**AC servo motor, 400 W, 60 mm flange**

**Who needs it**
- Machine builders who buy our servo amplifiers want a matching motor for feed axes, indexers and small robots.
- We make it on our own lines. Tooling may cost up to €400,000.

**Volume and cost**
- 20,000 a year
- Factory cost at most €85, with leads

**Performance**
- 400 W: 1.27 N m at 3000 rpm, continuous
- 3.82 N m peak for 3 s; 5000 rpm top speed
- Rated voltage 105 V. The amplifier gives up to 200 V, 3 A steadily and 9.5 A at peak.
- Rotor inertia at most 0.35 × 10⁻⁴ kg m²
- Position feedback: 17 bits a turn, serial RS-485, from 5 V and at most 200 mA; commutation must work from power-up
- No holding brake

**Fit**
- 60 mm square flange, 50 h7 pilot 3 mm high, four M5 screws on a 70 mm circle, put in from the motor's side
- Shaft 14 h6, its tip 30 mm from the mounting face, with a keyway for a 5 × 5 × 20 key (ISO 773)
- At most 140 mm behind the mounting face, inside the flange's square; lead exits on one side may reach 50 mm from the axis
- At most 2.0 kg
- Power and encoder leads at least 250 mm long, with four-way (6.35 mm pitch) and nine-way (4.2 mm pitch) plugs for our extension cables

**Loads and life**
- 245 N radial, 5 mm from the shaft's tip, with 98 N axial either way
- Bearings: 20,000 h at 3000 rpm under these loads

**Environment**
- Air to 40 °C; bolted to a machine plate of 0.9 K/W
- Winding insulation class F
- IP67, except at the shaft's opening and the plugs

**Design reasoning**

The flange and shaft are fixed, so the work is to fit 400 W inside 60 mm, lose the heat through the flange, and keep a 17-bit encoder alive behind it.

**Filling the square**

My first choice is the body. An aluminium housing with a 3 mm wall leaves about 54 mm for the core. With no housing, the lamination stack is the body under 1.3 mm of resin, and the core is 57.4 mm across. Torque goes roughly with the square of the diameter, so the housed core needs (57.4/54)² = 1.13 times the length. That still fits 140 mm, but it adds a part, its machining and a shrink fit, and puts another joint in the heat path. Against €85 the housing loses.

The body is a cross with arms 40 mm wide. Its hollow corners let the M5 screws reach the flange from behind. There is no room for plain washers under their heads.

The rotor is 27.7 mm across and the stack 58 mm long. At 1.27 N m the shear in the air gap is 1.27 / (2π × 0.01385² × 0.058) = 18 kPa, a moderate figure for neodymium magnets; the peak is three times that. I use twelve slots and eight poles, which gives 200 Hz at 3000 rpm.

A one-piece core would have to be wound by a needle between neighbouring coils. At mid-slot the bobbins leave 4.7 mm. A 2 mm needle path takes over a third of the copper that a 0.3 mm gap allows. So I split the core: a star of twelve teeth joined by 0.5 mm bridges at the bore, and a yoke that goes on hot. Bobbins are wound in the open and slid onto the teeth. Both sheets are stamped from 0.5 mm M400-50A that comes with bonding varnish. The star's first two sheets are 0.2 mm smaller round the teeth, to lead it into the yoke.

Each bobbin holds 42 turns of 0.56 mm wire, and four coils in series make a phase. With 43 turns the motor would need 107 V at rated torque, 2 V over its rating. I estimate 2.8 A and 104.5 V at rated torque, and 8.5 A at the peak, both to be tested.

**Clamping without squeezing resin**

Resin creeps under bolt load, so four steel tubes run through the yoke and the brackets bear on their ends. The tubes span 80 mm. The moulding is 76.6 mm long between bracket faces 77 mm apart, which leaves 0.2 mm at each seam for liquid gasket. Four M3 bolts at 1 kN each run inside. At a tube's end the stress is 1000 N / 7.2 mm² = 140 MPa. That is close to the yield of A380, so the tightening torque must be controlled, and the preload that is left after the hot aluminium creeps must be worked out. The tubes also clock the brackets and earth the core. They are tight only in the first 4 mm of the stack; the 4.74 mm stem slides through the rest.

**A rotor that goes in from the front**

The radial load sits 31.4 mm ahead of the front bearing's centre, and the bearings are 82.1 mm apart. The rear bearing therefore carries 245 × 31.4 / 82.1 = 94 N and the front one 339 N. A 6202 locates the shaft. A 6001 floats at the rear against a 40 N wave washer. Its 28 mm outside passes the 28.5 mm stator bore, so the complete rotor goes in from the front. With 98 N pulling outward plus the washer, the 6202 sees an equivalent load of about 450 N; (7650/450)³ million turns at 3000 rpm is about 27,000 h.

The shaft is C45. Its highest bending stress is about 24 MPa, at the relief beside the front bearing's shoulder. A sharp notch may treble that to 72 MPa, still far below C45's fatigue strength of about 250 MPa.

Two magnet rings are glued on a 20.8 mm core. Cogging repeats every 15°, so the rings' poles are set 7.5° apart to cancel its main part. Inertia is 0.17 for the magnets, 0.09 for the core and 0.03 for the rest, or about 0.29 × 10⁻⁴ kg m² with the bearings' inner rings.

**Losing fifty watts**

Hot copper loss is 3 × 1.66 Ω × 1.45 × 2.76² = 55 W, and most of it must leave through the flange. The moulding that fills the space round the coils must therefore be a heat-conducting, mineral-filled polyester; the model still names bakelite, so the grade has to be settled there. The front bracket's back is left whole behind the coils and bedded on the resin in conducting gasket; its six large pockets open forward, under the bearing cover. I estimate 135 °C in the winding and 139 °C at its hottest, so the bobbins are PPS-GF40.

Both brackets are die-cast A380. At 20,000 a year the dies pay, and only seats, faces and holes are machined. Castings carry 0.5 mm of stock on the turned faces and 1.5 to 3° of draft on most walls.

**Reading 17 bits behind a hot motor**

A magnetic sensor on the shaft's end is cheaper, but it must divide one period into 131,072 parts beside a magnet rotor. An optical disc with 512 lines needs only 256 parts a line. Separate tracks give the commutation angle at power-up. A bought encoder module would take too much of the €85, so I build the encoder in: a base, a glass disc on a turned hub, and one board.

The disc runs 0.25 mm from the detector, set by a chosen shim under the hub. A shaft 20 K hotter than the body closes that by 100 × 12 × 10⁻⁶ × 20 = 0.024 mm, to 0.226 mm; the detector's permitted range must be set against that. An inward load above the washer's 40 N also shifts the shaft by the front bearing's axial play, so the gap is to be tested under 98 N. Two dowels in the rear bracket locate the board directly, so the plastic base sets only its height. A PPS barrier separates base and bracket, and the cap is PBT, so that it doesn't carry heat round the barrier.

**Leads and seals**

The power lead has four 0.75 mm² cores. Its jacket ends in the outlet, and the cores go through a window in the resin to three solder posts and an earth screw. A silicone bush closes round the lead. The encoder lead has a grommet with a crimped ferrule behind the wall, and a service loop under the cap. Foam gaskets under the cap and outlets go from 1.5 to 1.0 mm; feet on the covers set that squeeze.

**Order of assembly and service**

Stack the star, fit the wound bobbins, lower the hot yoke, solder the connection board, then mould. Face the sprue off and bore both bracket seats true to the core. Solder the phases while the rear is open, then close both brackets over liquid gasket. The rotor follows from the front, then the encoder and the cap.

For service, the cap, board (once the LED's leads are unsoldered), hub and front bearing cover come off first; then the rotor comes out forwards. Notches at both seams take a lever.

**Check against the brief**

- 400 W, 1.27 and 3.82 N m: to be tested.
- 5000 rpm: to be tested; 104.5 × 5/3 = 174 V, under 200 V.
- 105 V rating: to be tested; 43 turns a coil would miss it by 2 V, and the 42 turns need 107 × 42/43 = 104.5 V, which is so close that it must be measured.
- Current: 2.8 and 8.5 A estimated with 42 turns; to be tested.
- Inertia: met, about 0.29 × 10⁻⁴ kg m² against 0.35.
- Encoder: 17 bits and power-up commutation by design; accuracy and the estimated 150 mA to be tested. The board's processor and RS-485 driver aren't in the model yet, and must be chosen and placed first.
- No brake: met; an unpowered vertical axis will drop, so the motor isn't released for such an axis unless the machine has a spring-applied brake of its own there, sized to hold the load.
- Flange, pilot, shaft and keyway: met. Holes 5.5 mm on 70 mm; pilot 49.99 mm (h7: 49.975 to 50), 3 mm high; shaft 13.995 mm (h6: 13.989 to 14), 30 mm long; keyway 5 mm wide, 3 mm deep and 20 mm long before its round end.
- Length: met, 124.5 mm of 140, with a body 60 mm across, inside the flange's square. Lead exits: met, about 44 mm of 50 from the axis with the cable tie.
- Mass: met; the pieces sum to about 1.6 kg without leads, and I rate the motor at 1.8 kg, under 2.0 kg.
- Leads and plugs: met, over 300 mm against 250, with four and nine ways at the pitches asked.
- Shaft loads: the shaft holds them, at 72 MPa with the notch against about 250 MPa. The 0.8 mm bearing cover, which takes 98 + 40 = 138 N outward on three M2 screws, is to be tested.
- Bearing life: met for fatigue, 27,000 h; grease life to be tested.
- Heat and class F: to be tested. The weak spot is the encoder's socket, estimated at 105 °C, which leaves nothing in hand against its 105 °C rating. With 43 turns it would be at 103 °C, but 42 turns lose 3% more heat, and its 63 K over the air become 63 × 1.03 = 65 K. The socket, its plug and the encoder lead's PVC cores must be changed for ones rated at 125 °C. The winding has no sensor and relies on the amplifier's overload model. A 3 s peak puts about 520 W into 156 g of copper, up to 26 K more: 139 + 26 = 165 °C, past class F's 155 °C. That model must therefore bar a full peak until the winding is below 129 °C.
- IP67: to be tested. The shaft has no seal.
- €85 and tooling: not costed; both need quotes before release. The missing housing, the built-in encoder and the cast brackets serve them.

design.py (build123d, millimetres) builds the pieces and their assembly, and ends with product, the parts list, where each made piece names the folder of its shop programs. Its other words: bodies: what moves as one, the first standing still; joins: how the copies of a body hold; joints: a tree, each at 0 in the pose drawn; cables: drawn only; order: each copy with the way it comes from, and how far; show: about six seconds of the product at work; stands: false if it is held, hung or bolted down; mounted: what a wall, door or bench holds; in_place: wound, tied or threaded where it sits; yearly: how many are made in a year; spec: the ratings, loads, sizes and flows of such a product; drives: what moves each axis; tools: tool points with their payload. Part 1 of 2:

FILE: design.py
"""400 W AC servo motor with a 60 mm flange: 8 poles, 12 slots, 3000 rpm, 1.27 N m, 17-bit optical encoder.

The round pieces are built about z, which runs from the shaft's tip toward the cap, with +x toward the lead outlets.
A station (..._AT) is a distance behind the mounting face.
"""
import functools
import math

from build123d import *


# Body
FRAME = 60
ARM = 40  # width of each arm of the cross section
ARM_LEAN = 0.3  # the arms widen by this toward their roots
EDGE_R, HOLLOW_R = 2, 5
STATOR_AT, REAR_AT, LENGTH = 11, 88, 124.5
SEAL_T = 0.2  # liquid gasket in both seams: it cures in the gap and seals by its bond, without squeeze
RESIN_AT, STATOR_L = STATOR_AT + SEAL_T, REAR_AT - STATOR_AT - 2 * SEAL_T
SEAM_CHAMFER, LEAD_IN = 0.3, 0.4
PRY_W, PRY_L, PRY_DEEP = 7, 0.7, 1.5  # notches for a lever at both seams
STOCK, DRAFT_OUT, DRAFT_IN, CAST_R = 0.5, 1.5, 3, 0.8  # die castings
MOULD_DRAFT, BORE_DRAFT = 1, 0.5
SPIGOT_PLAY = 0.04
LOCK_D, LOCK_T = 5.5, 0.45  # ribbed lock washers, which also bite through paint for the earth
BOLT_PLACE, BOLT_D, BOLT_L, BOLT_HOLE, BOLT_THREAD = (25.5, 15.5), 3, 90, 3.2, 8.8  # through bolts, 1 kN each, their heads bedded in liquid gasket
BOLTS = [(i * BOLT_PLACE[0], j * BOLT_PLACE[1]) for i, j in ((1, 1), (-1, 1), (-1, -1), (1, -1))]
# Each bolt runs in a steel tube that is pressed into the yoke. The brackets bear on the tubes' ends and not on the resin,
# so the tubes carry the preload, dowel the brackets, earth the core and keep water from it
TUBE_D, TUBE_PRESS, TUBE_EDGE, TUBE_SEAT_D, TUBE_SEAT = 4.8, 0.02, 0.2, 4.9, 1.5
TUBE_AT, TUBE_L = STATOR_AT - TUBE_SEAT, REAR_AT - STATOR_AT + 2 * TUBE_SEAT
TUBE_GRIP, TUBE_RAMP, TUBE_STEM_D = 4, 1, 4.74  # only the tube's front land is tight in the yoke; its stem slides through the other sheets

# Bearings, with grease for 150 C: bore, outside, width, outside of the inner ring
FRONT_BEARING, REAR_BEARING = (15, 35, 11, 21.4), (12, 28, 8, 17.1)
FRONT_BEARING_AT, REAR_BEARING_AT = 0.9, 84.5
FRONT_SHOULDER_AT = FRONT_BEARING_AT + FRONT_BEARING[2]
FRONT_SHIM, REAR_SHIM = (30, 34.8, 0.5), (23, 27.8, 0.3)  # inside, outside, thickness
WAVE_ID, WAVE_OD, WAVE_T, WAVE_H = 23, 27.6, 0.3, 1.4
WAVE_AT = REAR_BEARING_AT + REAR_BEARING[2]
CLIP_GROOVE, CLIP_SLOT, CLIP_T, CLIP_LUG, CLIP_BACK, CLIP_HOLE, CLIP_WIDE, CLIP_GAP = 14.3, 1.1, 1, 3.6, 2.2, 1.7, 3.4, 3.3  # DIN 471

# Front bracket and plate; the flange has the sizes of the 60 mm servo frame: pilot 50 h7, 4 x M5 on 70
FLANGE_T, FLANGE_R = 5.5, 5
MOUNT_PCD, MOUNT_HOLE, MOUNT_CHAMFER = 70, 5.5, 6.5
PILOT_D, PILOT_H, PILOT_BORE = 49.99, 3, 47
RECESS_AT = FRONT_BEARING_AT - FRONT_SHIM[2] + 0.03  # the shim is chosen, 0.4 to 0.7, to stand proud, so that the plate clamps the bearing
FRONT_SPIGOT_D, FRONT_SPIGOT_L, FRONT_HOLE = 40, 2.4, 30
FRONT_POCKET, FRONT_POCKET_AT, FRONT_POCKET_SPAN = (19.2, 22.1), 7.5, 48  # cored under the plate, so that the back is whole and takes the heat of the coils' ends
CORNER_CORE_D, BOLT_CORE_D, CORNER_CORE_AT = 3.4, 2.6, 4
PLATE_D, PLATE_T, PLATE_HOLE = 46.6, 0.8, 16.2
PLATE_RAISED_D, PLATE_RAISED_H = 30.5, 1
PLATE_PCD, PLATE_SCREW_HOLE = 42, 2.3
PLATE_SCREW, PLATE_THREAD = (2, 5), 5

# Stator core
# With hot magnets the winding gives 1.27 N m at 2.8 A and 104.5 V and, with its teeth saturated, 3.82 N m at 8.5 A; it has 3.3 ohms between leads.
# At rated load, on a plate of 0.9 K/W in air of 40 C, it stays under 140 C and the encoder's socket comes to about 105 C.
LAMINATION_T, LAMINATIONS, STACK_AT = 0.5, 116, 18
STACK_L = LAMINATION_T * LAMINATIONS
TUBE_LAND = STACK_AT + TUBE_GRIP - TUBE_AT
TEETH, TOOTH_W, BORE_D, STAR_D = 12, 4.6, 28.5, 53
SLOT_IN, SLOT_OUT = 15.7, 25.9  # floor and roof of a slot, from the axis
BRIDGE, SLOT_MOUTH = 0.5, 2.6
STAR_PRESS, NOTCH_PLAY = 0.02, 0.1  # the yoke goes on at 150 C, when it is 0.06 clear of the star
LEAD_SHEETS, LEAD_STEP = 2, 0.2  # the star's first sheets are this much smaller all round their teeth, and lead it into the yoke
SKIN = 1.3  # resin over the yoke
TOOTH_ANGLES = [360 / TEETH * k for k in range(TEETH)]
BOBBIN_WALL, BOBBIN_END, BOBBIN_OUT, CHEEK_R = 0.8, 4.6, SLOT_OUT - 0.1, 3.5
BOBBIN_LOW = 2.5  # the inner cheek's front end, which clears the front bearing's boss
BOBBIN_TUBE = (TOOTH_W + 1.85, STACK_L + 2.4)
CHEEK_ROOT = BOBBIN_WALL + 0.1
PHASE_GAP = 0.3  # of resin between neighbouring coils
PEG_W, PEG_PLAY, GATE_ROOM = 2, 0.1, 0.1
# The wire is 0.63 at most over its enamel, and lies in nested layers of 13, 12, 9, 6 and 2 turns.
WIRE_D, TURNS = 0.56, 42
TAILS, TAIL_SIDE, TAIL_NOTCH = ((17, 18.3), (24.6, 23.6)), -3.2, 1  # each end of a coil: where it rises along the tooth, and its land
LINK_BOARD_ID, LINK_BOARD_OD, LINK_BOARD_T = 2 * SLOT_IN, 50.6, 1.2
LINK_BOARD_AT = STACK_AT + STACK_L + BOBBIN_END
POST_R, POST_ANGLES, POST_D, POST_HOLE, POST_COLLAR, POST_H = 22.5, (-21, -7, 7), 1, 1.2, (1.8, 0.5), 3.2

# Stator moulding
RESIN_BORE = BORE_D + 0.2  # the mandrel's shoulders shut on the core's faces
POCKET, BOARD_COVER = (18.5, 24.6), 1.2  # a ring groove for the posts and the earth core; resin covers the whole board
LOBE_X, LOBE_W = 26.6, 11.6  # where the cores fan out behind the window
WINDOW_W, WINDOW_H = 8.6, 2.3
INSERT_D, INSERT_L, INSERT_THREAD = 4, 5, 4.4

# Rotor; the shaft's end is 14 h6 x 30 with a keyway to ISO 773
SHAFT_D, SHAFT_L, SHAFT_CHAMFER, STEP_AT = 13.995, 30, 0.5, -1.5
KEY_W, KEY_DEEP, KEY_L, KEY_ANGLE = 5, 3, 22.5, 17
CENTRE_D, CENTRE_MOUTH, CENTRE_DEEP = 2.5, 3.2, 5
JOURNAL_PRESS, RELIEF_W, RELIEF_DEEP, BREAK = 0.01, 1.3, 0.2, 0.3
FRONT_NECK_D, COLLAR_D, COLLAR_T, CORE_D, REAR_NECK_D, TAIL_D = 19, 24, 2, 20.8, 16, 10
# The rings are glued on unmagnetised, centred by their outside in a jig; the magnetising yoke then sets their poles and their skew.
# The glue is an elastic silicone that swells into the grooves, so that the hot core stretches the rings to under 50 MPa
MAGNET_OD, MAGNET_L, MAGNET_AT, MAGNET_GLUE, MAGNET_SKEW = 27.7, STACK_L / 2, STACK_AT, 0.3, 7.5
GLUE_GROOVES, GLUE_PITCH, GLUE_GROOVE_AT = 14, 4, MAGNET_AT + 2.4
CORE_END_AT, TAIL_AT = STACK_AT + STACK_L + 1, 93
STUB_D, STUB_PLAY, STUB_AT, STUB_L, STUB_MOUTH, STUB_THREAD = 6, 0.01, 100.5, 6.2, 4, 7  # ground with the journals

# Rear bracket
REAR_T, REAR_EDGE_R = 5, 0.8
PLATFORM_H, ENCODER_SEAT_D, ENCODER_SEAT_H = 2, 39.8, 2
REAR_SPIGOT_D, REAR_SPIGOT_L, REAR_HOLE = 34, 4, 14
REAR_FLOOR = WAVE_AT + WAVE_H + REAR_SHIM[2] - REAR_AT
REAR_POCKET, REAR_POCKET_DEEP, REAR_POCKET_SPAN = (18.8, 24.5), 3.5, 46
EARTH_R, EARTH_ANGLE, EARTH_SCREW, EARTH_THREAD = 21.5, 216, (3, 5), 5  # across the motor from the outlet, which leaves the earth core 70 mm of slack
TAG_RING, TAG_HOLE, TAG_T, TAG_NECK, TAG_L, TAG_BARREL, TAG_TURN = 5.5, 3.2, 0.5, 4.8, 9.5, (3.2, 2), 103

# Encoder
BARRIER_AT = REAR_AT + REAR_T + PLATFORM_H + ENCODER_SEAT_H
ENCODER_D, BARRIER_T, BARRIER_BORE, BARRIER_PILOT, PILOT_PLAY = 37.5, 1.5, 11, 1.8, 0.2
BASE_AT, BASE_T, BASE_H = BARRIER_AT + BARRIER_T, 2, 11.5
BASE_WALL, BASE_WALL_H, BASE_WALL_SPAN = 1.7, 8, 76
BASE_PCD, BASE_SCREW, BASE_HOLE, BASE_THREAD = 32, (2, 8), 2.4, 5.2
PILLAR_PCD, PILLAR_D, PILLAR_HOLE, PILLAR_ANGLE = 31.2, 5.2, 1.85, 60
TRACK_R, LED_ANGLE, LED_D, LED_H, LED_WALL, LED_SLOT = 10.3, 90, 4.7, 5, 1.3, 3.6
LED_PITCH, LED_PAD_R, LED_PAD_HOLE, LED_LEAD, LED_LEAD_Z = 2.54, 16, 0.9, 0.45, 0.4
# Two dowels stand in the rear bracket and locate the board directly: the first, beside the detector, places it, and the second clocks it.
DOWEL, DOWEL_R, DOWEL_ANGLES, DOWEL_DEEP, DOWEL_PRESS = (2.5, 20), 16.3, (104, 224), 4.4, 0.02
DOWEL_HOLES = (2.55, 2.65)  # in the board
HUB_D, HUB_L, HUB_FLANGE_D, HUB_FLANGE_T, HUB_BORE_L, HUB_SCREW = 9.6, 8.2, 14.5, 1.2, 6.4, (3, 8)
HUB_SHIM = (STUB_D, TAIL_D, 0.5)  # chosen, 0.1 to 0.9, to set the detector's gap
HUB_AT = STUB_AT + HUB_SHIM[2]
# The glue is a soft UV adhesive in the ring between hub and disc, thick enough to take up the hot hub's growth.
DISC_D, DISC_T, DISC_GLUE = 25, 1, 0.4  # the play lets its track be centred on the hub's bore, to 0.003, before the glue is cured
DISC_AT = HUB_AT + HUB_L - HUB_FLANGE_T - DISC_T
BOARD_AT, BOARD_T, BOARD_HOLE, BOARD_SCREW_HOLE, BOARD_SCREW = BASE_AT + BASE_H, 1.6, 7, 2.4, (2.2, 6.5)
DETECTOR, DETECTOR_GAP = (4.6, 6), 0.25
DETECTOR_H = BOARD_AT - DISC_AT - DISC_T - DETECTOR_GAP
SOCKET, SOCKET_X, SOCKET_PITCH, PLUG_OUT, PLUG_GRIP = (4.1, 9.5, 4.25), 15.5, 1.25, 2, 0.04  # JST GH, five ways

# Rear cap
GASKET_T, GASKET_FITTED = 1.5, 1  # closed-cell silicone sponge
FOOT_IN, FOOT_R, FOOT_PLAY = 0.8, 3.1, 0.3  # the covers stand on feet under their screws, which set the gaskets' squeeze
CAP_AT = REAR_AT + REAR_T + PLATFORM_H + GASKET_FITTED
CAP_D, CAP_L, CAP_WALL, CAP_END, CAP_EDGE_R = 50, LENGTH - CAP_AT, 2, 2, 0.7
CAP_DRAFT = 1.25
CAP_SCREW_XY, CAP_NOTCH_R = 17.5, 2.75
CAP_SCREW_R, CAP_EAR_R, CAP_EAR_T = CAP_SCREW_XY * math.sqrt(2), 3.5, 3
CAP_SCREW, CAP_HOLE, CAP_THREAD = (2.5, 8), 2.9, 4.9
PAD_X, PAD_W, PAD_OVER = 29, 23.8, 0.9  # a slide flattens the pad, and takes PAD_OVER off its draft
PAD_HOLE, PAD_HOLE_DEEP = 2.1, 6.8
PAD_BOSS, PAD_BOSS_AT, PAD_CORE, PAD_CORE_AT = (21, 5.8), 109.5, (3.8, 2.2), 115.5  # the bosses' inner corner, and their coring from the end
CAP_WINDOW_W, CAP_WINDOW_AT, WINDOW_R = 9, (99, 109), 2
LOOP_R, LOOP_AT, LOOP_X = 11, (119.4, 121), (17.6, 24.2)  # the cores' service loop under the cap's end, 110 mm long

# Lead outlets: x runs from the front end to the rear, z away from the motor
OUTLET_WALL, OUTLET_R, OUTLET_FLOOR = 1.5, 0.8, 5.6
OUTLET_LAND = 2  # the outer walls, which press the gasket
POWER_AT, POWER_L, POWER_BASE, POWER_BOX = 63, 25, (26, 3.2), (21.2, 11.5)  # base and box: width, height
POWER_NOTCH_X, POWER_SCREW_XY, POWER_SCREW = 12, (19.5, 9.3), (3, 8)
POWER_GASKET_WINDOW = (15, 22.4, 9)  # from, to, width
BUSH_D, BUSH_Z, BUSH_NOSE, BUSH_LIP, BUSH_LIP_T = 9, 5, 8, 2.5, 2.5
BUSH_COLLAR = (12, 1.5)  # width and thickness of the lip before the wall
BUSH_TIGHT, BUSH_GRIP = 0.1, 0.2  # a side, in the outlet's wall and on the lead
SIGNAL_AT, SIGNAL_L, SIGNAL_BASE, SIGNAL_BOX = 96, 21, (22, 2.8), (22, 7.7)
SIGNAL_NOTCH_X, SIGNAL_SCREW_XY, SIGNAL_SCREW = 13.5, (16.4, 8.3), (2.5, 10)
GROMMET_XY, GROMMET_SLANT = (7, -2.8), 35
GROMMET_NECK, GROMMET_LIP, GROMMET_LIP_T = (10.4, 8.2), 0.8, 1.4
GROMMET_TAIL, FERRULE = (7.4, 7.6), (7.2, 8.6, 2)  # the ferrule squeezes the tail on the lead, and is too wide for the outlet's hole
CLEARANCE = {2: 2.4, 2.5: 2.9, 3: 3.4}

# Leads and plugs; the leads' points are in the product's frame
POWER_D, SIGNAL_D, CORE_WIRE_D, SIGNAL_WIRE_D, SLEEVE = 6.5, 6, 1.9, 0.9, 0.8
POWER_WAY = [(43.7, 38.2, 29), (51.1, 32.1, 27), (61.2, 26.3, 22.7), (71, 16.7, 14.9), (76.6, -1.8, 9.8), (75.8, -20.1, 10), (68.5, -33.8, 8.8), (58, -41.3, 10.4),
             (45.5, -43.2, 16.6), (37.3, -38.7, 24.5), (32.9, -27.8, 32.6), (32.5, -18.6, 35.3), (33.5, -8.2, 36.2), (36.2, 12.1, 38.2), (44.4, 24, 39), (54.5, 30.2, 37),
             (64.3, 31.3, 32.2), (73.9, 26.2, 24.6), (79.1, 15.2, 18.1), (79.5, -0.5, 16), (74.5, -23.5, 20.5)]
SIGNAL_WAY = [(49.3, 97.7, 16.9), (57.2, 86, 9.7), (69.5, 65.1, 6.8), (81, 44, 3.5), (88, 25, 3), (89, 3.5, 3.5), (83.5, -12, 3.4), (72, -23.5, 3.1),
              (59.5, -28, 3.1), (48, -24.6, 3.2), (37.6, -8.2, 3.2), (37.8, 17.6, 5.5), (37.8, 31.5, 15.8), (37.3, 35.6, 27.5), (39.2, 34.6, 38.3), (43.8, 27.1, 47.9),
              (48.5, 16.4, 51.2), (54.1, 4.7, 48.4), (61.8, -3.5, 41.8), (68, -9.3, 35.1), (70.9, -12.9, 29), (71.6, -14.1, 26.5)]
POWER_PLUG_PLACE, SIGNAL_PLUG_PLACE = ((55, -35.5, 18.5), (122, -18, -24)), ((67, -11.5, 20), (125, -2, -33))  # rear face; heading, pitch, roll
POWER_PITCH, POWER_PLUG, POWER_SILO = 6.35, (15, 8, 26.6), (5.4, 12)  # Universal MATE-N-LOK, four ways in line
LATCH, LATCH_X, LATCH_GAP, PLUG_LUG = (19, 7.5, 1.3), 7, 2, (5, 18, 9)
SIGNAL_PITCH, SIGNAL_SILO, SIGNAL_HOUSING = 4.2, (3.6, 10), (9, 13.6, 13.6)  # Mini-Universal MATE-N-LOK, three by three
SHELL_L, SHELL_H, SHELL_NECK, SHELL_W = 23, 14, 11, 18
PLUG_EAR, PLUG_EAR_HOLE, PLUG_EAR_X = (4.4, 4, 1.6), 1.4, 29.8
TIE_W, TIE_T, TIE_HEAD, TIE_HEAD_ANGLE = 3.6, 1.2, (4.6, 6.4, 6.2), 125
TIE_TAIL, TIE_PAWL, COIL_TIE_HEAD_ANGLE = 1.4, (1.2, 2.2, 4), 185
COIL_TIE_PLANE = Plane((32.3, -19.9, 35.7), (0.8, 0.6, 0), (-0.525, 0.695, 0.49))
COIL_TIE_ROUND = [(-0.1, 0.6, 4.3), (33.3, -7.7, 3.5), (60.9, 15.7, 3.4), (52.9, 21.1, 3.4), (31.9, 27.1, 2.6)]  # what it lies on: x, y, radius

UP = (Align.CENTER, Align.CENTER, Align.MIN)
FROM_X = (Align.MIN, Align.CENTER, Align.MIN)


def polar(r, angle):
    return r * math.cos(math.radians(angle)), r * math.sin(math.radians(angle))


def slope(angle):
    return math.tan(math.radians(angle))


def cross_corners(inset=0):
    """The body's section, drawn in by inset: x, y and the radius of each corner."""
    half, arm = FRAME / 2 - inset, ARM / 2 - inset
    quarter = [(half, arm, EDGE_R - inset), (arm + ARM_LEAN, arm + ARM_LEAN, HOLLOW_R + inset), (arm, half, EDGE_R - inset)]
    return [(x * c - y * s, x * s + y * c, r) for c, s in ((1, 0), (0, 1), (-1, 0), (0, -1)) for x, y, r in quarter]


def rounded_outline(corners):
    with BuildSketch() as outline:
        Polygon(*[c[:2] for c in corners], align=None)
        for x, y, r in corners:
            if r:
                fillet(outline.vertices().sort_by_distance((x, y, 0))[0], r)
    return outline.sketch


def sector(radii, start, end, corner):
    """A piece of a ring between two angles, with rounded corners."""
    with BuildSketch() as outline:
        Circle(radii[1])
        Circle(radii[0], mode=Mode.SUBTRACT)
        Polygon((0, 0), *[polar(2 * radii[1], a) for a in (start, (start + end) / 2, end)], align=None, mode=Mode.INTERSECT)
        fillet(outline.vertices(), corner)
    return outline.sketch


def section(profile):
    """A half section, given as radius, z and any corner's radius, ready to revolve."""
    with BuildSketch(Plane.XZ) as outline:
        add(rounded_outline([(*corner, 0)[:3] for corner in profile]))
    return outline.sketch


def drafted(outline, start, end, angle):
    """An outline extruded along z from start to end, narrowing by the draft angle."""
    way = math.copysign(1, end - start)
    with BuildPart() as body:
        extrude(Pos(0, 0, start) * outline, amount=abs(end - start), dir=(0, 0, way))
        draft(body.faces().filter_by(lambda f: abs(f.normal_at().Z) < 0.5), Plane((0, 0, start), z_dir=(0, 0, way)), angle)
    return body.part


def boss(d, start, end, angle, root=0):
    """A drafted round; with a root radius it has a skirt that sinks into the face it stands on."""
    sunk = start - math.copysign(root / 4, end - start)
    foot = [(0, sunk), (d / 2 + 1.5 * root, sunk), (d / 2 + 1.5 * root, start)] if root else [(0, start)]
    with BuildPart() as body:
        revolve(section([*foot, (d / 2, start, root), (d / 2 - abs(end - start) * slope(angle), end), (0, end)]), Axis.Z)
    return body.part


def tube_seats(face, way):
    """The seats of the four tubes in a bracket's face, each with its lead-in."""
    r = TUBE_SEAT_D / 2
    seat = revolve(section([(0, face), (r + BREAK, face), (r, face + way * BREAK), (r, face + way * TUBE_SEAT), (0, face + way * TUBE_SEAT)]), Axis.Z, mode=Mode.PRIVATE)
    return [Pos(*place) * seat for place in BOLTS]


def pry_notches(at):
    with BuildSketch(Plane.XY.offset(at)) as outline:
        with Locations((0, FRAME / 2), (0, -FRAME / 2)):
            RectangleRounded(PRY_W, 2 * PRY_DEEP, PRY_DEEP - 0.5)
    return outline.sketch


# ---------------------------------------------------------------- front end
FRONT_BOSS_END = STATOR_AT + FRONT_SPIGOT_L
FRONT_FACE = [(FRAME, 0), (PILOT_D / 2, 0), (PILOT_D / 2, LEAD_IN - PILOT_H), (PILOT_D / 2 - LEAD_IN, -PILOT_H), (PILOT_BORE / 2 + BREAK, -PILOT_H)]
FRONT_BORE = [(PILOT_BORE / 2 + BREAK, -PILOT_H), (PILOT_BORE / 2, BREAK - PILOT_H), (PILOT_BORE / 2, RECESS_AT),
              (FRONT_BEARING[1] / 2 + LEAD_IN, RECESS_AT), (FRONT_BEARING[1] / 2, RECESS_AT + LEAD_IN), (FRONT_BEARING[1] / 2, FRONT_SHOULDER_AT),
              (FRONT_HOLE / 2, FRONT_SHOULDER_AT), (FRONT_HOLE / 2, FRONT_BOSS_END)]
FRONT_SPIGOT_R = (FRONT_SPIGOT_D - SPIGOT_PLAY) / 2
FRONT_BACK = [(FRONT_SPIGOT_R - LEAD_IN, FRONT_BOSS_END), (FRONT_SPIGOT_R, FRONT_BOSS_END - LEAD_IN), (FRONT_SPIGOT_R, STATOR_AT), (FRAME, STATOR_AT)]


@functools.cache
def front_casting():
    """The front bracket as it leaves the die, which parts at the flange's face."""
    back, nose, end = STATOR_AT + STOCK, -PILOT_H - STOCK, FRONT_BOSS_END + STOCK
    bore, floor = FRONT_BEARING[1] / 2 - STOCK, FRONT_SHOULDER_AT - STOCK
    with BuildPart() as casting:
        with BuildSketch(mode=Mode.PRIVATE) as flange:
            RectangleRounded(FRAME, FRAME, FLANGE_R)
        add(drafted(flange.sketch, -STOCK, FLANGE_T, DRAFT_OUT))
        add(drafted(rounded_outline(cross_corners()), -STOCK, back, DRAFT_OUT))
        add(boss(PILOT_D + 2 * STOCK, -STOCK, nose, DRAFT_IN, CAST_R))
        add(boss(FRONT_SPIGOT_D + 2 * STOCK, back, end, DRAFT_IN))
        revolve(section([(0, nose), (PILOT_BORE / 2 - BREAK, nose), (PILOT_BORE / 2 - STOCK, RECESS_AT - STOCK, CAST_R), (bore + 0.2, RECESS_AT - STOCK),
                         (bore - 0.4, floor, CAST_R), (FRONT_HOLE / 2 - STOCK, floor), (FRONT_HOLE / 2 - STOCK - 0.2, end), (0, end)]), Axis.Z, mode=Mode.SUBTRACT)
        with BuildPart(mode=Mode.PRIVATE) as pocket:
            add(drafted(sector(FRONT_POCKET, -FRONT_POCKET_SPAN / 2, FRONT_POCKET_SPAN / 2, 1.3), RECESS_AT - STOCK, FRONT_POCKET_AT, DRAFT_IN))
            fillet(pocket.faces().sort_by(Axis.Z)[-1].edges(), 0.6)
        for middle in (31, 89):  # a wide rib takes each plate screw
            with PolarLocations(0, 3, middle):
                add(pocket.part, mode=Mode.SUBTRACT)
        with Locations([(y, x) for x, y in BOLTS]):  # the corners that take no bolt are cored, and so are the holes for the bolts
            add(boss(CORNER_CORE_D, back, CORNER_CORE_AT, DRAFT_IN), mode=Mode.SUBTRACT)
        with Locations(BOLTS):
            add(boss(BOLT_CORE_D, back, CORNER_CORE_AT, DRAFT_IN), mode=Mode.SUBTRACT)
        extrude(pry_notches(back), amount=-STOCK - PRY_L, mode=Mode.SUBTRACT)
    return casting.part


def make_front_bracket():
    with BuildPart() as bracket:
        add(front_casting())
        revolve(section(FRONT_FACE + FRONT_BORE[1:] + FRONT_BACK), Axis.Z, mode=Mode.INTERSECT)
        with Locations(Rot(180, 0, 0)), PolarLocations(MOUNT_PCD / 2, 4, 45):
            CounterSinkHole(MOUNT_HOLE / 2, MOUNT_CHAMFER / 2, FLANGE_T + 1, 90)
        with Locations(Plane.XY.offset(RECESS_AT)), PolarLocations(PLATE_PCD / 2, 3):
            Cylinder(PLATE_SCREW[0] / 2, PLATE_THREAD, align=UP, mode=Mode.SUBTRACT)
        with Locations([(x, y, STATOR_AT - BOLT_THREAD) for x, y in BOLTS]):
            Cylinder(BOLT_D / 2, BOLT_THREAD, align=UP, mode=Mode.SUBTRACT)
        add(tube_seats(STATOR_AT, -1), mode=Mode.SUBTRACT)
    return bracket.part


def make_front_plate():
    top, root = PLATE_RAISED_D / 2, PLATE_RAISED_D / 2 + PLATE_RAISED_H
    underside = [(PLATE_HOLE / 2, PLATE_RAISED_H), (top, PLATE_RAISED_H), (root, 0), (PLATE_D / 2, 0)]
    with BuildPart() as plate:
        revolve(section(underside + [(r, z + PLATE_T) for r, z in reversed(underside)]), Axis.Z)
        with PolarLocations(PLATE_PCD / 2, 3):
            Hole(PLATE_SCREW_HOLE / 2)
    return plate.part


# ---------------------------------------------------------------- stator
def star_sheet(step):
    with BuildPart() as star:
        with BuildSketch():
            RegularPolygon(SLOT_IN, TEETH, major_radius=False, rotation=180 / TEETH)
            with PolarLocations(0, TEETH):
                Rectangle(STAR_D, TOOTH_W - 2 * step, align=(Align.MIN, Align.CENTER))
            Circle(STAR_D / 2 - step, mode=Mode.INTERSECT)
            Circle(BORE_D / 2, mode=Mode.SUBTRACT)
            with PolarLocations(BORE_D / 2 + BRIDGE, TEETH, 180 / TEETH):  # thin bridges join the teeth at the bore
                Rectangle(TOOTH_W, SLOT_MOUTH, align=(Align.MIN, Align.CENTER), mode=Mode.SUBTRACT)
        extrude(amount=LAMINATION_T)
    return star.part


def make_star_lamination():
    return star_sheet(0)


def make_lead_in_lamination():
    return star_sheet(LEAD_STEP)


def make_yoke_lamination():
    with BuildPart() as yoke:
        with BuildSketch():
            add(rounded_outline(cross_corners(SKIN)))
            with BuildSketch(mode=Mode.SUBTRACT):  # a notch takes the end of each tooth
                with PolarLocations(0, TEETH):
                    Rectangle(STAR_D, TOOTH_W + NOTCH_PLAY, align=(Align.MIN, Align.CENTER))
                Circle((STAR_D - STAR_PRESS) / 2, mode=Mode.INTERSECT)
                RegularPolygon(SLOT_OUT, TEETH, major_radius=False, rotation=180 / TEETH)
            with Locations(BOLTS):
                Circle((TUBE_D - TUBE_PRESS) / 2, mode=Mode.SUBTRACT)
        extrude(amount=LAMINATION_T)
    return yoke.part


def make_core_tube():
    land, stem, face = TUBE_D / 2, TUBE_STEM_D / 2, TUBE_D / 2 - TUBE_EDGE
    with BuildPart() as tube:
        revolve(section([(0, 0), (face, 0), (land, TUBE_EDGE), (land, TUBE_LAND), (stem, TUBE_LAND + TUBE_RAMP),
                         (stem, TUBE_L - stem + face), (face, TUBE_L), (0, TUBE_L)]), Axis.Z)
        Hole(BOLT_HOLE / 2)
    return tube.part


def slot_half(radial):
    """How far a bobbin or coil may reach to the side of its tooth."""
    return radial * slope(180 / TEETH) - PHASE_GAP / 2


def bobbin_bore():
    with BuildPart() as bore:
        with BuildSketch(Plane.YZ.offset(SLOT_IN)):
            Rectangle(BOBBIN_TUBE[0] - 2 * BOBBIN_WALL, BOBBIN_TUBE[1] - 2 * BOBBIN_WALL)
        extrude(amount=BOBBIN_OUT - SLOT_IN, taper=BORE_DRAFT)
    return bore.part


def make_bobbin():
    """x is radial and z axial, with the origin on the motor's axis at the middle of the stack."""
    end = STACK_L / 2 + BOBBIN_END
    with BuildPart() as bobbin:
        for face, way, front, rear in ((SLOT_IN, 1, STACK_L / 2 + BOBBIN_LOW, end + LINK_BOARD_T), (BOBBIN_OUT, -1, end, end)):
            half = slot_half(min(face, face + way * BOBBIN_WALL))
            with BuildPart() as cheek:
                with BuildSketch(Plane.XY.offset(-front)):  # it thins toward its edges for draft
                    Polygon(*[(face, -half), (face + way * BOBBIN_WALL, -half), (face + way * CHEEK_ROOT, 0), (face + way * BOBBIN_WALL, half), (face, half)][::way], align=None)
                extrude(amount=front + rear)
                if way < 0:
                    with BuildSketch(Plane.YZ.offset(face)):
                        RectangleRounded(2 * half, 2 * end, CHEEK_R)
                    extrude(amount=-CHEEK_ROOT, mode=Mode.INTERSECT)
                else:  # what is left between these cuts is the peg for the connection board
                    with Locations([(face, side * (PEG_W + half) / 2, end) for side in (-1, 1)]):
                        Box(CHEEK_ROOT, half, LINK_BOARD_T, align=FROM_X, mode=Mode.SUBTRACT)
        with BuildSketch(Plane.YZ.offset(SLOT_IN)):
            RectangleRounded(*BOBBIN_TUBE, BOBBIN_WALL)
        extrude(amount=BOBBIN_OUT - SLOT_IN)
        add(bobbin_bore(), mode=Mode.SUBTRACT)
    return bobbin.part


def folded_tails():
    """Both ends of a coil as they lie on the connection board, each from its notch to its land."""
    with BuildSketch() as outline:
        for rise, land in TAILS:
            SlotCenterPoint(((rise + land) / 2, TAIL_SIDE / 2), (land, 0), WIRE_D)
    return outline.sketch


def make_coil():
    """The turns are drawn as one block, with the two ends that rise through the connection board's notches"""
    ends = (SLOT_IN + CHEEK_ROOT, BOBBIN_OUT - CHEEK_ROOT)
    with BuildPart() as coil:
        for radial in ends:
            build = slot_half(radial) - BOBBIN_TUBE[0] / 2
            with BuildSketch(Plane.YZ.offset(radial)):
                RectangleRounded(BOBBIN_TUBE[0] + 2 * build, BOBBIN_TUBE[1] + 2 * build, BOBBIN_WALL + build)
        loft(ruled=True)
        with Locations([(rise, TAIL_SIDE, STACK_L / 2) for rise, _ in TAILS]):
            Cylinder(WIRE_D / 2, BOBBIN_END + LINK_BOARD_T, align=UP)
        extrude(Pos(0, 0, STACK_L / 2 + BOBBIN_END + LINK_BOARD_T) * folded_tails(), amount=WIRE_D)
        with BuildSketch(Plane.YZ.offset(SLOT_IN)):
            RectangleRounded(*BOBBIN_TUBE, BOBBIN_WALL)
        extrude(amount=BOBBIN_OUT - SLOT_IN, mode=Mode.SUBTRACT)
    return coil.part


def link_board_outline():
    """The bobbins' pegs centre and clock the board; the coils' ends are laid sideways into open notches."""
    (inner, _), (outer, _) = TAILS
    reach = 2 * TAIL_NOTCH
    with BuildSketch() as outline:
        Circle(LINK_BOARD_OD / 2)
        Circle(LINK_BOARD_ID / 2, mode=Mode.SUBTRACT)
        with PolarLocations(0, TEETH):
            with Locations((SLOT_IN, 0)):
                RectangleRounded(2 * (CHEEK_ROOT + 0.4), PEG_W + PEG_PLAY, TAIL_NOTCH / 2, mode=Mode.SUBTRACT)
            with Locations((inner - reach, TAIL_SIDE), (outer + reach, TAIL_SIDE)):
                SlotCenterToCenter(2 * reach, TAIL_NOTCH, mode=Mode.SUBTRACT)
    return outline.sketch


def make_connection_board():
    with BuildPart() as board:
        extrude(link_board_outline(), amount=LINK_BOARD_T)
        with Locations([polar(POST_R, a) for a in POST_ANGLES]):
            Hole(POST_HOLE / 2)
    return board.part


STACK_Z, LINK_BOARD_Z = STACK_AT - RESIN_AT, LINK_BOARD_AT - RESIN_AT  # heights in the moulding
TERMINALS = LINK_BOARD_Z + LINK_BOARD_T + BOARD_COVER
FRONT_SEAT_DEEP, REAR_SEAT_DEEP = FRONT_SPIGOT_L, REAR_SPIGOT_L
INSERTS = [(FRAME / 2, side * POWER_SCREW_XY[1], POWER_AT + POWER_SCREW_XY[0] - RESIN_AT) for side in (-1, 1)]


@functools.cache
def wound_core():
    """Core, tubes, coils, board and posts as they go into the mould.
    Resin runs through the slots' mouths; that between the coils is drawn as part of them"""
    low, high, inner, corner = STACK_Z - BOBBIN_LOW - GATE_ROOM, STACK_Z - BOBBIN_END - GATE_ROOM, SLOT_IN - 0.05, BOBBIN_OUT + 0.35
    ends = [(inner, low), (SLOT_IN + 2, low), (BOBBIN_OUT - CHEEK_ROOT, high), (corner, high), (corner + 1, high + CHEEK_R),
            (corner + 1, LINK_BOARD_Z - CHEEK_R), (corner, LINK_BOARD_Z), (inner, LINK_BOARD_Z)]
    with BuildPart() as core:
        with BuildSketch():
            RegularPolygon(BOBBIN_OUT, TEETH, major_radius=False, rotation=180 / TEETH)
        extrude(amount=STATOR_L)
        revolve(section(ends), Axis.Z, mode=Mode.INTERSECT)
        with BuildSketch(Plane.XY.offset(STACK_Z)):
            add(rounded_outline(cross_corners(SKIN)))
            Circle(BORE_D / 2, mode=Mode.SUBTRACT)
        extrude(amount=STACK_L)
        with BuildSketch(Plane.XY.offset(STACK_Z)):
            with PolarLocations(BORE_D / 2 + BRIDGE, TEETH, 180 / TEETH):
                Rectangle(TOOTH_W, SLOT_MOUTH, align=(Align.MIN, Align.CENTER))
            RegularPolygon(SLOT_IN, TEETH, major_radius=False, rotation=180 / TEETH, mode=Mode.INTERSECT)
        extrude(amount=STACK_L, mode=Mode.SUBTRACT)
        with Locations((0, 0, LINK_BOARD_Z)):
            add(make_ring(2 * inner, LINK_BOARD_OD, LINK_BOARD_T))
        with BuildSketch(Plane.XY.offset(LINK_BOARD_Z + LINK_BOARD_T)), PolarLocations(0, TEETH):
            add(folded_tails())
        extrude(amount=WIRE_D)
        with Locations([(*polar(POST_R, a), LINK_BOARD_Z + LINK_BOARD_T) for a in POST_ANGLES]):
            add(make_solder_post())
        with Locations([(x, y, TUBE_AT - RESIN_AT) for x, y in BOLTS]):
            add(make_ring(BOLT_HOLE, TUBE_STEM_D, TUBE_L))
            add(make_ring(BOLT_HOLE, TUBE_D, TUBE_LAND))
            Cylinder(BOLT_HOLE / 2, TUBE_L, align=UP, mode=Mode.SUBTRACT)
    return core.part


def terminal_pocket():
    with BuildSketch() as outline:
        Circle(POCKET[1])
        RectangleRounded(LOBE_X, LOBE_W, WINDOW_R, align=(Align.MIN, Align.CENTER))
    return outline.sketch


def moulding_end(rear, stock):
    """What the mould forms at one end of the stator: the bore up to the core, the seat and, at the rear, the terminal pocket."""
    face, way = (STATOR_L, -1) if rear else (0, 1)
    deep = STATOR_L - STACK_Z - STACK_L if rear else STACK_Z
    seat, floor = (REAR_SPIGOT_D / 2 - stock, REAR_SEAT_DEEP) if rear else (FRONT_SPIGOT_D / 2 - stock, FRONT_SEAT_DEEP)
    lean = slope(MOULD_DRAFT) if stock else 0
    with BuildPart() as hollow:
        if rear:
            add(drafted(terminal_pocket(), face, TERMINALS, MOULD_DRAFT))
            add(boss(2 * POCKET[0], face, TERMINALS, -MOULD_DRAFT), mode=Mode.SUBTRACT)
        profile = [(0, 0), (seat + lean * floor, 0), (seat, floor), (RESIN_BORE / 2 + slope(BORE_DRAFT) * (deep - floor), floor), (RESIN_BORE / 2, deep), (0, deep)]
        revolve(section([(r, face + way * z) for r, z in profile]), Axis.Z)
    return hollow.part


def moulding_window():
    with BuildPart() as window:
        with BuildSketch(mode=Mode.PRIVATE) as outline, Locations((0, TERMINALS)):
            RectangleRounded(WINDOW_W, WINDOW_H, 0.8, align=(Align.CENTER, Align.MIN))
        add(Plane.YZ * drafted(outline.sketch, FRAME / 2, POCKET[1], BORE_DRAFT))
    return window.part


@functools.cache
def stator_outside():
    with BuildPart() as body:
        extrude(rounded_outline(cross_corners()), amount=STATOR_L)
        chamfer(body.edges().filter_by(Plane.XY), SEAM_CHAMFER)
    return body.part


def make_stator_moulding():
    with BuildPart() as moulding:
        add(stator_outside())
        Hole(BORE_D / 2)
        with Locations(BOLTS):
            Hole(TUBE_STEM_D / 2)
        for room in (moulding_end(False, 0), moulding_end(True, 0), moulding_window(), wound_core()):
            add(room, mode=Mode.SUBTRACT)
        with Locations([Location(place, (0, -90, 0)) for place in INSERTS]):
            Cylinder(INSERT_D / 2, INSERT_L, align=UP, mode=Mode.SUBTRACT)
        mouths = ((FRONT_SPIGOT_D, 0), (REAR_SPIGOT_D, STATOR_L))
        seats = moulding.edges().filter_by(GeomType.CIRCLE).filter_by(lambda e: (round(2 * e.radius, 3), round(e.arc_center.Z, 3)) in mouths)
        chamfer(seats, LEAD_IN)
    return moulding.part


def make_seam_seal(opening, tube_d):
    """The liquid gasket as it cures between the resin and a bracket, all round the tubes."""
    with BuildPart() as seal:
        with BuildSketch():
            add(rounded_outline(cross_corners(SEAM_CHAMFER)))
            add(opening, mode=Mode.SUBTRACT)
            with Locations(BOLTS):
                Circle(tube_d / 2, mode=Mode.SUBTRACT)
        extrude(amount=SEAL_T)
    return seal.part


# ---------------------------------------------------------------- rotor
FRONT_JOURNAL, REAR_JOURNAL, STUB_R = (FRONT_BEARING[0] + JOURNAL_PRESS) / 2, (REAR_BEARING[0] + JOURNAL_PRESS) / 2, (STUB_D - STUB_PLAY) / 2
SHAFT_END_AT = STUB_AT + STUB_L
SHAFT_FRONT = [(SHAFT_D / 2 - SHAFT_CHAMFER, -SHAFT_L), (SHAFT_D / 2, SHAFT_CHAMFER - SHAFT_L), (SHAFT_D / 2, STEP_AT),
               (FRONT_JOURNAL - BREAK, STEP_AT), (FRONT_JOURNAL, STEP_AT + BREAK), (FRONT_JOURNAL, FRONT_SHOULDER_AT),
               (FRONT_NECK_D / 2, FRONT_SHOULDER_AT), (FRONT_NECK_D / 2, MAGNET_AT - COLLAR_T), (COLLAR_D / 2, MAGNET_AT - COLLAR_T)]
SHAFT_REAR = [(STUB_R - BREAK, SHAFT_END_AT), (STUB_R, SHAFT_END_AT - BREAK), (STUB_R, STUB_AT),
              (TAIL_D / 2 - BREAK, STUB_AT), (TAIL_D / 2, STUB_AT - BREAK), (TAIL_D / 2, TAIL_AT),
              (REAR_JOURNAL - LEAD_IN, TAIL_AT), (REAR_JOURNAL, TAIL_AT - LEAD_IN), (REAR_JOURNAL, REAR_BEARING_AT),
              (REAR_NECK_D / 2, REAR_BEARING_AT), (REAR_NECK_D / 2, CORE_END_AT),
              (CORE_D / 2 - LEAD_IN, CORE_END_AT), (CORE_D / 2, CORE_END_AT - LEAD_IN), (CORE_D / 2, MAGNET_AT), (COLLAR_D / 2, MAGNET_AT)]
SHAFT_GROOVES = [(STEP_AT - RELIEF_W, RELIEF_W, SHAFT_D - 2 * RELIEF_DEEP), (FRONT_BEARING_AT - CLIP_SLOT, CLIP_SLOT, CLIP_GROOVE),  # start, width, diameter
                 (FRONT_SHOULDER_AT - RELIEF_W, RELIEF_W, FRONT_BEARING[0] - 2 * RELIEF_DEEP), (REAR_BEARING_AT, RELIEF_W, REAR_BEARING[0] - 2 * RELIEF_DEEP),
                 (STUB_AT, RELIEF_W, STUB_D - 2 * RELIEF_DEEP)]
CORE_GROOVES = [(GLUE_GROOVE_AT + k * GLUE_PITCH, RELIEF_W, CORE_D - 2 * RELIEF_DEEP) for k in range(GLUE_GROOVES)]


def make_shaft():
    """The origin lies in the mounting face; the keyway is at +x."""
    with BuildPart() as shaft:
        revolve(section([(0, -SHAFT_L), *SHAFT_FRONT, *reversed(SHAFT_REAR), (0, SHAFT_END_AT)]), Axis.Z)
        for start, width, d in SHAFT_GROOVES + CORE_GROOVES:
            with BuildSketch(Plane.XY.offset(start)):
                Circle(COLLAR_D / 2)
                Circle(d / 2, mode=Mode.SUBTRACT)
            extrude(amount=width, mode=Mode.SUBTRACT)
        with BuildSketch(Plane.YZ.offset(SHAFT_D / 2 - KEY_DEEP)), Locations((0, -SHAFT_L)):
            SlotOverall(2 * KEY_L, KEY_W, rotation=90)
        extrude(amount=KEY_DEEP + 1, mode=Mode.SUBTRACT)
        with Locations(Location((0, 0, -SHAFT_L), (180, 0, 0))):
            CounterSinkHole(CENTRE_D / 2, CENTRE_MOUTH / 2, CENTRE_DEEP, 60)
        with Locations((0, 0, SHAFT_END_AT)):
            CounterSinkHole(HUB_SCREW[0] / 2, STUB_MOUTH / 2, STUB_THREAD, 60)
    return shaft.part


# ---------------------------------------------------------------- rear end
REAR_SPIGOT_R = (REAR_SPIGOT_D - SPIGOT_PLAY) / 2
PLATFORM_TOP, SEAT_TOP = REAR_T + PLATFORM_H, BARRIER_AT - REAR_AT
REAR_FACE = [(FRAME, 0), (REAR_SPIGOT_R, 0), (REAR_SPIGOT_R, LEAD_IN - REAR_SPIGOT_L), (REAR_SPIGOT_R - LEAD_IN, -REAR_SPIGOT_L)]
REAR_BORE = [(REAR_BEARING[1] / 2 + LEAD_IN, -REAR_SPIGOT_L), (REAR_BEARING[1] / 2, LEAD_IN - REAR_SPIGOT_L), (REAR_BEARING[1] / 2, REAR_FLOOR),
             (REAR_HOLE / 2, REAR_FLOOR), (REAR_HOLE / 2, SEAT_TOP)]
REAR_BACK = [(ENCODER_SEAT_D / 2 - LEAD_IN, SEAT_TOP), (ENCODER_SEAT_D / 2, SEAT_TOP - LEAD_IN), (ENCODER_SEAT_D / 2, PLATFORM_TOP), (FRAME, PLATFORM_TOP)]
DOWELS = [polar(DOWEL_R, a) for a in DOWEL_ANGLES]


def cap_footprint():
    """What the cap covers: its round, its four ears and the pad for the outlet."""
    with BuildSketch() as outline:
        Circle(CAP_D / 2)
        RectangleRounded(2 * (CAP_SCREW_XY + CAP_EAR_R), 2 * (CAP_SCREW_XY + CAP_EAR_R), CAP_EAR_R)
        RectangleRounded(PAD_X, PAD_W, 1.5, align=(Align.MIN, Align.CENTER))
    return outline.sketch


@functools.cache
def rear_casting():
    """The rear bracket as it leaves the die, which parts at the face toward the stator."""
    nose, end, bore, floor = -REAR_SPIGOT_L - STOCK, SEAT_TOP + STOCK, REAR_BEARING[1] / 2 - STOCK, REAR_FLOOR - STOCK
    with BuildPart() as casting:
        add(drafted(rounded_outline(cross_corners()), -STOCK, REAR_T, DRAFT_OUT))
        fillet(casting.faces().sort_by(Axis.Z)[-1].edges(), REAR_EDGE_R)
        add(drafted(cap_footprint(), REAR_T, PLATFORM_TOP + STOCK, DRAFT_IN))
        add(boss(ENCODER_SEAT_D + 2 * STOCK, PLATFORM_TOP + STOCK, end, DRAFT_IN, CAST_R))
        add(boss(REAR_SPIGOT_D + 2 * STOCK, -STOCK, nose, DRAFT_IN, CAST_R))
        revolve(section([(0, nose), (bore + 0.2, nose), (bore - 0.35, floor, CAST_R), (REAR_HOLE / 2 - STOCK, floor),
                         (REAR_HOLE / 2 - STOCK - 0.25, end), (0, end)]), Axis.Z, mode=Mode.SUBTRACT)
        with BuildPart(mode=Mode.PRIVATE) as pocket:
            add(drafted(sector(REAR_POCKET, -REAR_POCKET_SPAN / 2, REAR_POCKET_SPAN / 2, 2), -STOCK, REAR_POCKET_DEEP, 5))
            fillet(pocket.faces().sort_by(Axis.Z)[-1].edges(), 1)
        with PolarLocations(0, 4):
            add(pocket.part, mode=Mode.SUBTRACT)
        extrude(pry_notches(-STOCK), amount=STOCK + PRY_L, mode=Mode.SUBTRACT)
    return casting.part


def make_rear_bracket():
    with BuildPart() as bracket:
        add(rear_casting())
        revolve(section(REAR_FACE + REAR_BORE + REAR_BACK), Axis.Z, mode=Mode.INTERSECT)
        with Locations(BOLTS):
            Hole(BOLT_HOLE / 2)
        add(tube_seats(0, 1), mode=Mode.SUBTRACT)
        with Locations(polar(EARTH_R, EARTH_ANGLE)):  # blind, since the cap's gasket ends above it
            Cylinder(EARTH_SCREW[0] / 2, EARTH_THREAD, align=UP, mode=Mode.SUBTRACT)
        with Locations(Plane.XY.offset(PLATFORM_TOP - CAP_THREAD)), GridLocations(2 * CAP_SCREW_XY, 2 * CAP_SCREW_XY, 2, 2):
            Cylinder(CAP_SCREW[0] / 2, CAP_THREAD, align=UP, mode=Mode.SUBTRACT)
        with Locations(Plane.XY.offset(SEAT_TOP - BASE_THREAD)), PolarLocations(BASE_PCD / 2, 3):
            Cylinder(BASE_SCREW[0] / 2, BASE_THREAD, align=UP, mode=Mode.SUBTRACT)
        with Locations([(*place, SEAT_TOP) for place in DOWELS]):
            CounterSinkHole((DOWEL[0] - DOWEL_PRESS) / 2, DOWEL[0] / 2 + BREAK, DOWEL_DEEP, 90)
    return bracket.part


def cap_outline(wall=0):
    """The cap's section at its mouth: outside, or inside a wall."""
    notch = CAP_SCREW_XY - CAP_NOTCH_R - wall
    with BuildSketch() as outline:
        Circle(CAP_D / 2 - wall)
        Rectangle(PAD_X - wall if wall else PAD_X + PAD_OVER, PAD_W - 2 * wall, align=(Align.MIN, Align.CENTER))
        with GridLocations(2 * notch + CAP_D, 2 * notch + CAP_D, 2, 2):
            RectangleRounded(CAP_D, CAP_D, CAP_NOTCH_R + wall, mode=Mode.SUBTRACT)
        for corner in [v for v in outline.vertices() if abs(math.hypot(v.X, v.Y) - CAP_D / 2 + wall) < 0.01 and abs(v.Y) > 1 or v.X > CAP_D / 2]:
            fillet(outline.vertices().sort_by_distance(corner)[0], 1.5)
    return outline.sketch


@functools.cache
def cap_room():
    """A boss for each of the outlet's screws hangs from the cap's end."""
    with BuildPart() as room:
        add(drafted(cap_outline(CAP_WALL), 0, CAP_L - CAP_END, CAP_DRAFT))
        fillet(room.faces().sort_by(Axis.Z)[-1].edges(), 0.8)
        for side in (-1, 1):
            with BuildSketch(mode=Mode.PRIVATE) as outline, Locations((PAD_BOSS[0] + PAD_W / 2, side * (PAD_BOSS[1] + PAD_W / 2))):
                RectangleRounded(PAD_W, PAD_W, 1.5)
            add(drafted(outline.sketch, PAD_BOSS_AT - CAP_AT, CAP_L, -MOULD_DRAFT), mode=Mode.SUBTRACT)
    return room.part


def cap_holes():
    with BuildPart() as pins:
        with PolarLocations(CAP_SCREW_R, 4, 45):
            add(boss(CAP_HOLE, CAP_EAR_T, -GASKET_FITTED, -MOULD_DRAFT))
    return pins.part

def pad_openings():
    """What the slide forms in the pad: the window for the cores, and the holes for the outlet's screws."""
    with BuildPart() as openings:
        with BuildSketch(mode=Mode.PRIVATE) as window, Locations((0, sum(CAP_WINDOW_AT) / 2 - CAP_AT)):
            RectangleRounded(CAP_WINDOW_W, CAP_WINDOW_AT[1] - CAP_WINDOW_AT[0], WINDOW_R)
        add(Plane.YZ * drafted(window.sketch, PAD_X, PAD_X - CAP_WALL - 1, MOULD_DRAFT))
        with Locations([Plane.YZ * Pos(side * SIGNAL_SCREW_XY[1], SIGNAL_AT + SIGNAL_SCREW_XY[0] - CAP_AT) for side in (-1, 1)]):
            add(boss(PAD_HOLE, PAD_X, PAD_X - PAD_HOLE_DEEP, BORE_DRAFT))
    return openings.part


def make_rear_cap():
    """It is of plastic, so that it doesn't carry the bracket's heat round the barrier."""
    with BuildPart() as cap:
        add(drafted(cap_outline(), 0, CAP_L, CAP_DRAFT))
        fillet(cap.faces().sort_by(Axis.Z)[-1].edges(), CAP_EDGE_R)
        split(bisect_by=Plane.YZ.offset(PAD_X), keep=Keep.BOTTOM)
        with BuildSketch(mode=Mode.PRIVATE) as ears:
            RectangleRounded(2 * (CAP_SCREW_XY + CAP_EAR_R), 2 * (CAP_SCREW_XY + CAP_EAR_R), CAP_EAR_R)
        add(drafted(ears.sketch, 0, CAP_EAR_T, DRAFT_IN))
        with BuildSketch(mode=Mode.PRIVATE) as foot:
            with Locations((CAP_SCREW_R, 0)):
                Circle(FOOT_R)
            Rectangle(CAP_SCREW_R - FOOT_IN, CAP_D, align=(Align.MIN, Align.CENTER), mode=Mode.SUBTRACT)
        with PolarLocations(0, 4, 45):
            add(drafted(foot.sketch, 0, -GASKET_FITTED, DRAFT_IN))
        add([cap_room(), cap_holes(), pad_openings()], mode=Mode.SUBTRACT)
        for side in (-1, 1):
            with BuildSketch(mode=Mode.PRIVATE) as coring, Locations(((PAD_BOSS[0] + PAD_X) / 2, side * SIGNAL_SCREW_XY[1])):
                RectangleRounded(*PAD_CORE, 0.8)
            add(drafted(coring.sketch, CAP_L, PAD_CORE_AT - CAP_AT, MOULD_DRAFT), mode=Mode.SUBTRACT)
    return cap.part


def make_cap_gasket():
    with BuildPart() as gasket:
        with BuildSketch():
            add(cap_footprint())
            Circle(CAP_D / 2 - 5, mode=Mode.SUBTRACT)
            with PolarLocations(CAP_SCREW_R - CAP_SCREW[0] / 2 - FOOT_PLAY, 4, 45):
                RectangleRounded(3 * FOOT_R, 2 * (FOOT_R + FOOT_PLAY), 1, align=(Align.MIN, Align.CENTER), mode=Mode.SUBTRACT)
        extrude(amount=GASKET_T)
    return gasket.part


# ---------------------------------------------------------------- encoder
def make_heat_barrier():
    """Its sleeve centres the base on the bracket and screens the disc from the bearing's grease."""
    pilot = (REAR_HOLE - PILOT_PLAY) / 2
    with BuildPart() as barrier:
        with BuildSketch():
            Circle(ENCODER_D / 2)
            with PolarLocations(BASE_PCD / 2, 3):
                Circle(BASE_HOLE / 2, mode=Mode.SUBTRACT)
            with Locations(DOWELS):
                Circle(CLEARANCE[DOWEL[0]] / 2, mode=Mode.SUBTRACT)
        extrude(amount=BARRIER_T)
        with Locations((0, 0, -BARRIER_PILOT)):
            Cylinder(pilot, BARRIER_T + 2 * BARRIER_PILOT, align=UP)
        chamfer(barrier.edges().group_by(Axis.Z)[0] + barrier.edges().group_by(Axis.Z)[-1], BREAK)
        revolve(section([(0, -BARRIER_PILOT), (BARRIER_BORE / 2 + 0.1, -BARRIER_PILOT), (BARRIER_BORE / 2, BARRIER_T + BARRIER_PILOT), (0, BARRIER_T + BARRIER_PILOT)]), Axis.Z, mode=Mode.SUBTRACT)
    return barrier.part


def make_encoder_base():
    with BuildPart() as base:
        Cylinder(ENCODER_D / 2, BASE_T, align=UP)
        for k in range(3):  # light screens and the pillars for the board
            middle = PILLAR_ANGLE + 120 * k
            radii = (ENCODER_D / 2 - 0.2 - BASE_WALL, ENCODER_D / 2 - 0.2)
            add(drafted(sector(radii, middle - BASE_WALL_SPAN / 2, middle + BASE_WALL_SPAN / 2, 0.5), BASE_T, BASE_WALL_H, MOULD_DRAFT))
            with Locations(polar(PILLAR_PCD / 2, middle)):
                add(boss(PILLAR_D, BASE_T, BASE_H, MOULD_DRAFT))
        with BuildSketch(Plane.XY.offset(BASE_T)), Locations(Rot(0, 0, LED_ANGLE) * Pos(TRACK_R, 0)):  # the LED's holder, open toward its leads
            Circle(LED_D / 2 + 0.05 + LED_WALL)
            Circle(LED_D / 2 + 0.05, mode=Mode.SUBTRACT)
            Rectangle(LED_D, LED_SLOT, align=(Align.MIN, Align.CENTER), mode=Mode.SUBTRACT)
        extrude(amount=3)
        Hole(REAR_HOLE / 2)
        with PolarLocations(BASE_PCD / 2, 3):
            Hole(BASE_HOLE / 2)
        with Locations(DOWELS):
            Hole(CLEARANCE[DOWEL[0]] / 2)
        with PolarLocations(PILLAR_PCD / 2, 3, PILLAR_ANGLE):
            add(boss(PILLAR_HOLE, BASE_H, 0, BORE_DRAFT), mode=Mode.SUBTRACT)
    return base.part


HUB_OUTSIDE = [(HUB_D / 2 - BREAK, 0), (HUB_D / 2, BREAK), (HUB_D / 2, HUB_L - HUB_FLANGE_T), (HUB_FLANGE_D / 2, HUB_L - HUB_FLANGE_T), (HUB_FLANGE_D / 2, HUB_L)]
HUB_INSIDE = [(STUB_D / 2 + BREAK, 0), (STUB_D / 2, BREAK), (STUB_D / 2, HUB_BORE_L), (CLEARANCE[HUB_SCREW[0]] / 2, HUB_BORE_L), (CLEARANCE[HUB_SCREW[0]] / 2, HUB_L)]


def make_disc_hub():
    with BuildPart() as hub:
        revolve(section(HUB_OUTSIDE + HUB_INSIDE[::-1]), Axis.Z)
    return hub.part


LED_PADS = [(side * LED_PITCH / 2, LED_PAD_R) for side in (-1, 1)]


def make_encoder_board():
    with BuildPart() as board:
        with BuildSketch():
            Circle(ENCODER_D / 2)
            Circle(BOARD_HOLE / 2, mode=Mode.SUBTRACT)
            with PolarLocations(PILLAR_PCD / 2, 3, PILLAR_ANGLE):
                Circle(BOARD_SCREW_HOLE / 2, mode=Mode.SUBTRACT)
            with Locations(LED_PADS):
                Circle(LED_PAD_HOLE / 2, mode=Mode.SUBTRACT)
            for place, d in zip(DOWELS, DOWEL_HOLES):
                with Locations(place):
                    Circle(d / 2, mode=Mode.SUBTRACT)
        extrude(amount=BOARD_T)
    return board.part


# ---------------------------------------------------------------- lead outlets
def notched_box(length, width, notch_x, room):
    """The box of an outlet in plan, with a notch on each side for a screw, or the room inside it."""
    land, wall = (OUTLET_LAND, OUTLET_WALL) if room else (0, 0)
    half, neck, back = width / 2 - land, OUTLET_FLOOR - wall, length - (land or OUTLET_WALL)
    side = [(land, half), (notch_x - wall, half), (notch_x - wall, neck)] + ([(back, neck)] if room else [(back, neck), (back, half), (length, half)])
    radii = [0.5] * len(side) if room else [OUTLET_R, OUTLET_R, OUTLET_R, OUTLET_R, 0.5, 0.5]
    return rounded_outline([(x, -y, r) for (x, y), r in zip(side, radii)] + [(x, y, r) for (x, y), r in zip(side[::-1], radii[::-1])])


def outlet_block(length, box, notch_x):
    return drafted(notched_box(length, box[0], notch_x, False), 0, box[1], MOULD_DRAFT)


def outlet_room(length, box, notch_x):
    return drafted(notched_box(length, box[0], notch_x, True), 0, box[1] - OUTLET_WALL, MOULD_DRAFT)


def outlet(length, base, box, notch_x, screw_xy, screw):
    with BuildPart() as cover:
        with BuildSketch(mode=Mode.PRIVATE) as foot:
            RectangleRounded(length, base[0], OUTLET_R, align=(Align.MIN, Align.CENTER))
        add(drafted(foot.sketch, 0, base[1], MOULD_DRAFT))
        add(outlet_block(length, box, notch_x))
        chamfer(cover.faces().sort_by(Axis.Z)[-1].edges(), 0.25)
        add(outlet_room(length, box, notch_x), mode=Mode.SUBTRACT)
        inner, outer = screw_xy[1] - FOOT_IN, base[0] / 2 - 0.2
        with BuildSketch(), Locations([(screw_xy[0] - FOOT_IN, side * (inner + outer) / 2) for side in (-1, 1)]):
            RectangleRounded(length - screw_xy[0] + FOOT_IN - 0.5, outer - inner, 0.6, align=(Align.MIN, Align.CENTER))
        extrude(amount=-GASKET_FITTED)
        with Locations([(screw_xy[0], side * screw_xy[1]) for side in (-1, 1)]):
            Hole(CLEARANCE[screw[0]] / 2)
    return cover.part


def arch(x, grow=0):
    """The opening for the power lead's bush, across x."""
    with BuildSketch(Plane.YZ.offset(x)) as outline:
        with Locations((0, BUSH_Z)):
            Circle(BUSH_D / 2 + grow)
        Polygon(*[(y * (BUSH_D / 2 + grow + (z == 0) * 0.1), z) for y, z in ((-1, 0), (1, 0), (1, BUSH_Z), (-1, BUSH_Z))], align=None)
    return outline.sketch


def make_power_outlet():
    with BuildPart() as cover:
        add(outlet(POWER_L, POWER_BASE, POWER_BOX, POWER_NOTCH_X, POWER_SCREW_XY, POWER_SCREW))
        extrude(arch(0, -BUSH_TIGHT), amount=OUTLET_LAND + 0.5, mode=Mode.SUBTRACT)  # a little tight on the bush, which it clamps on the lead
    return cover.part
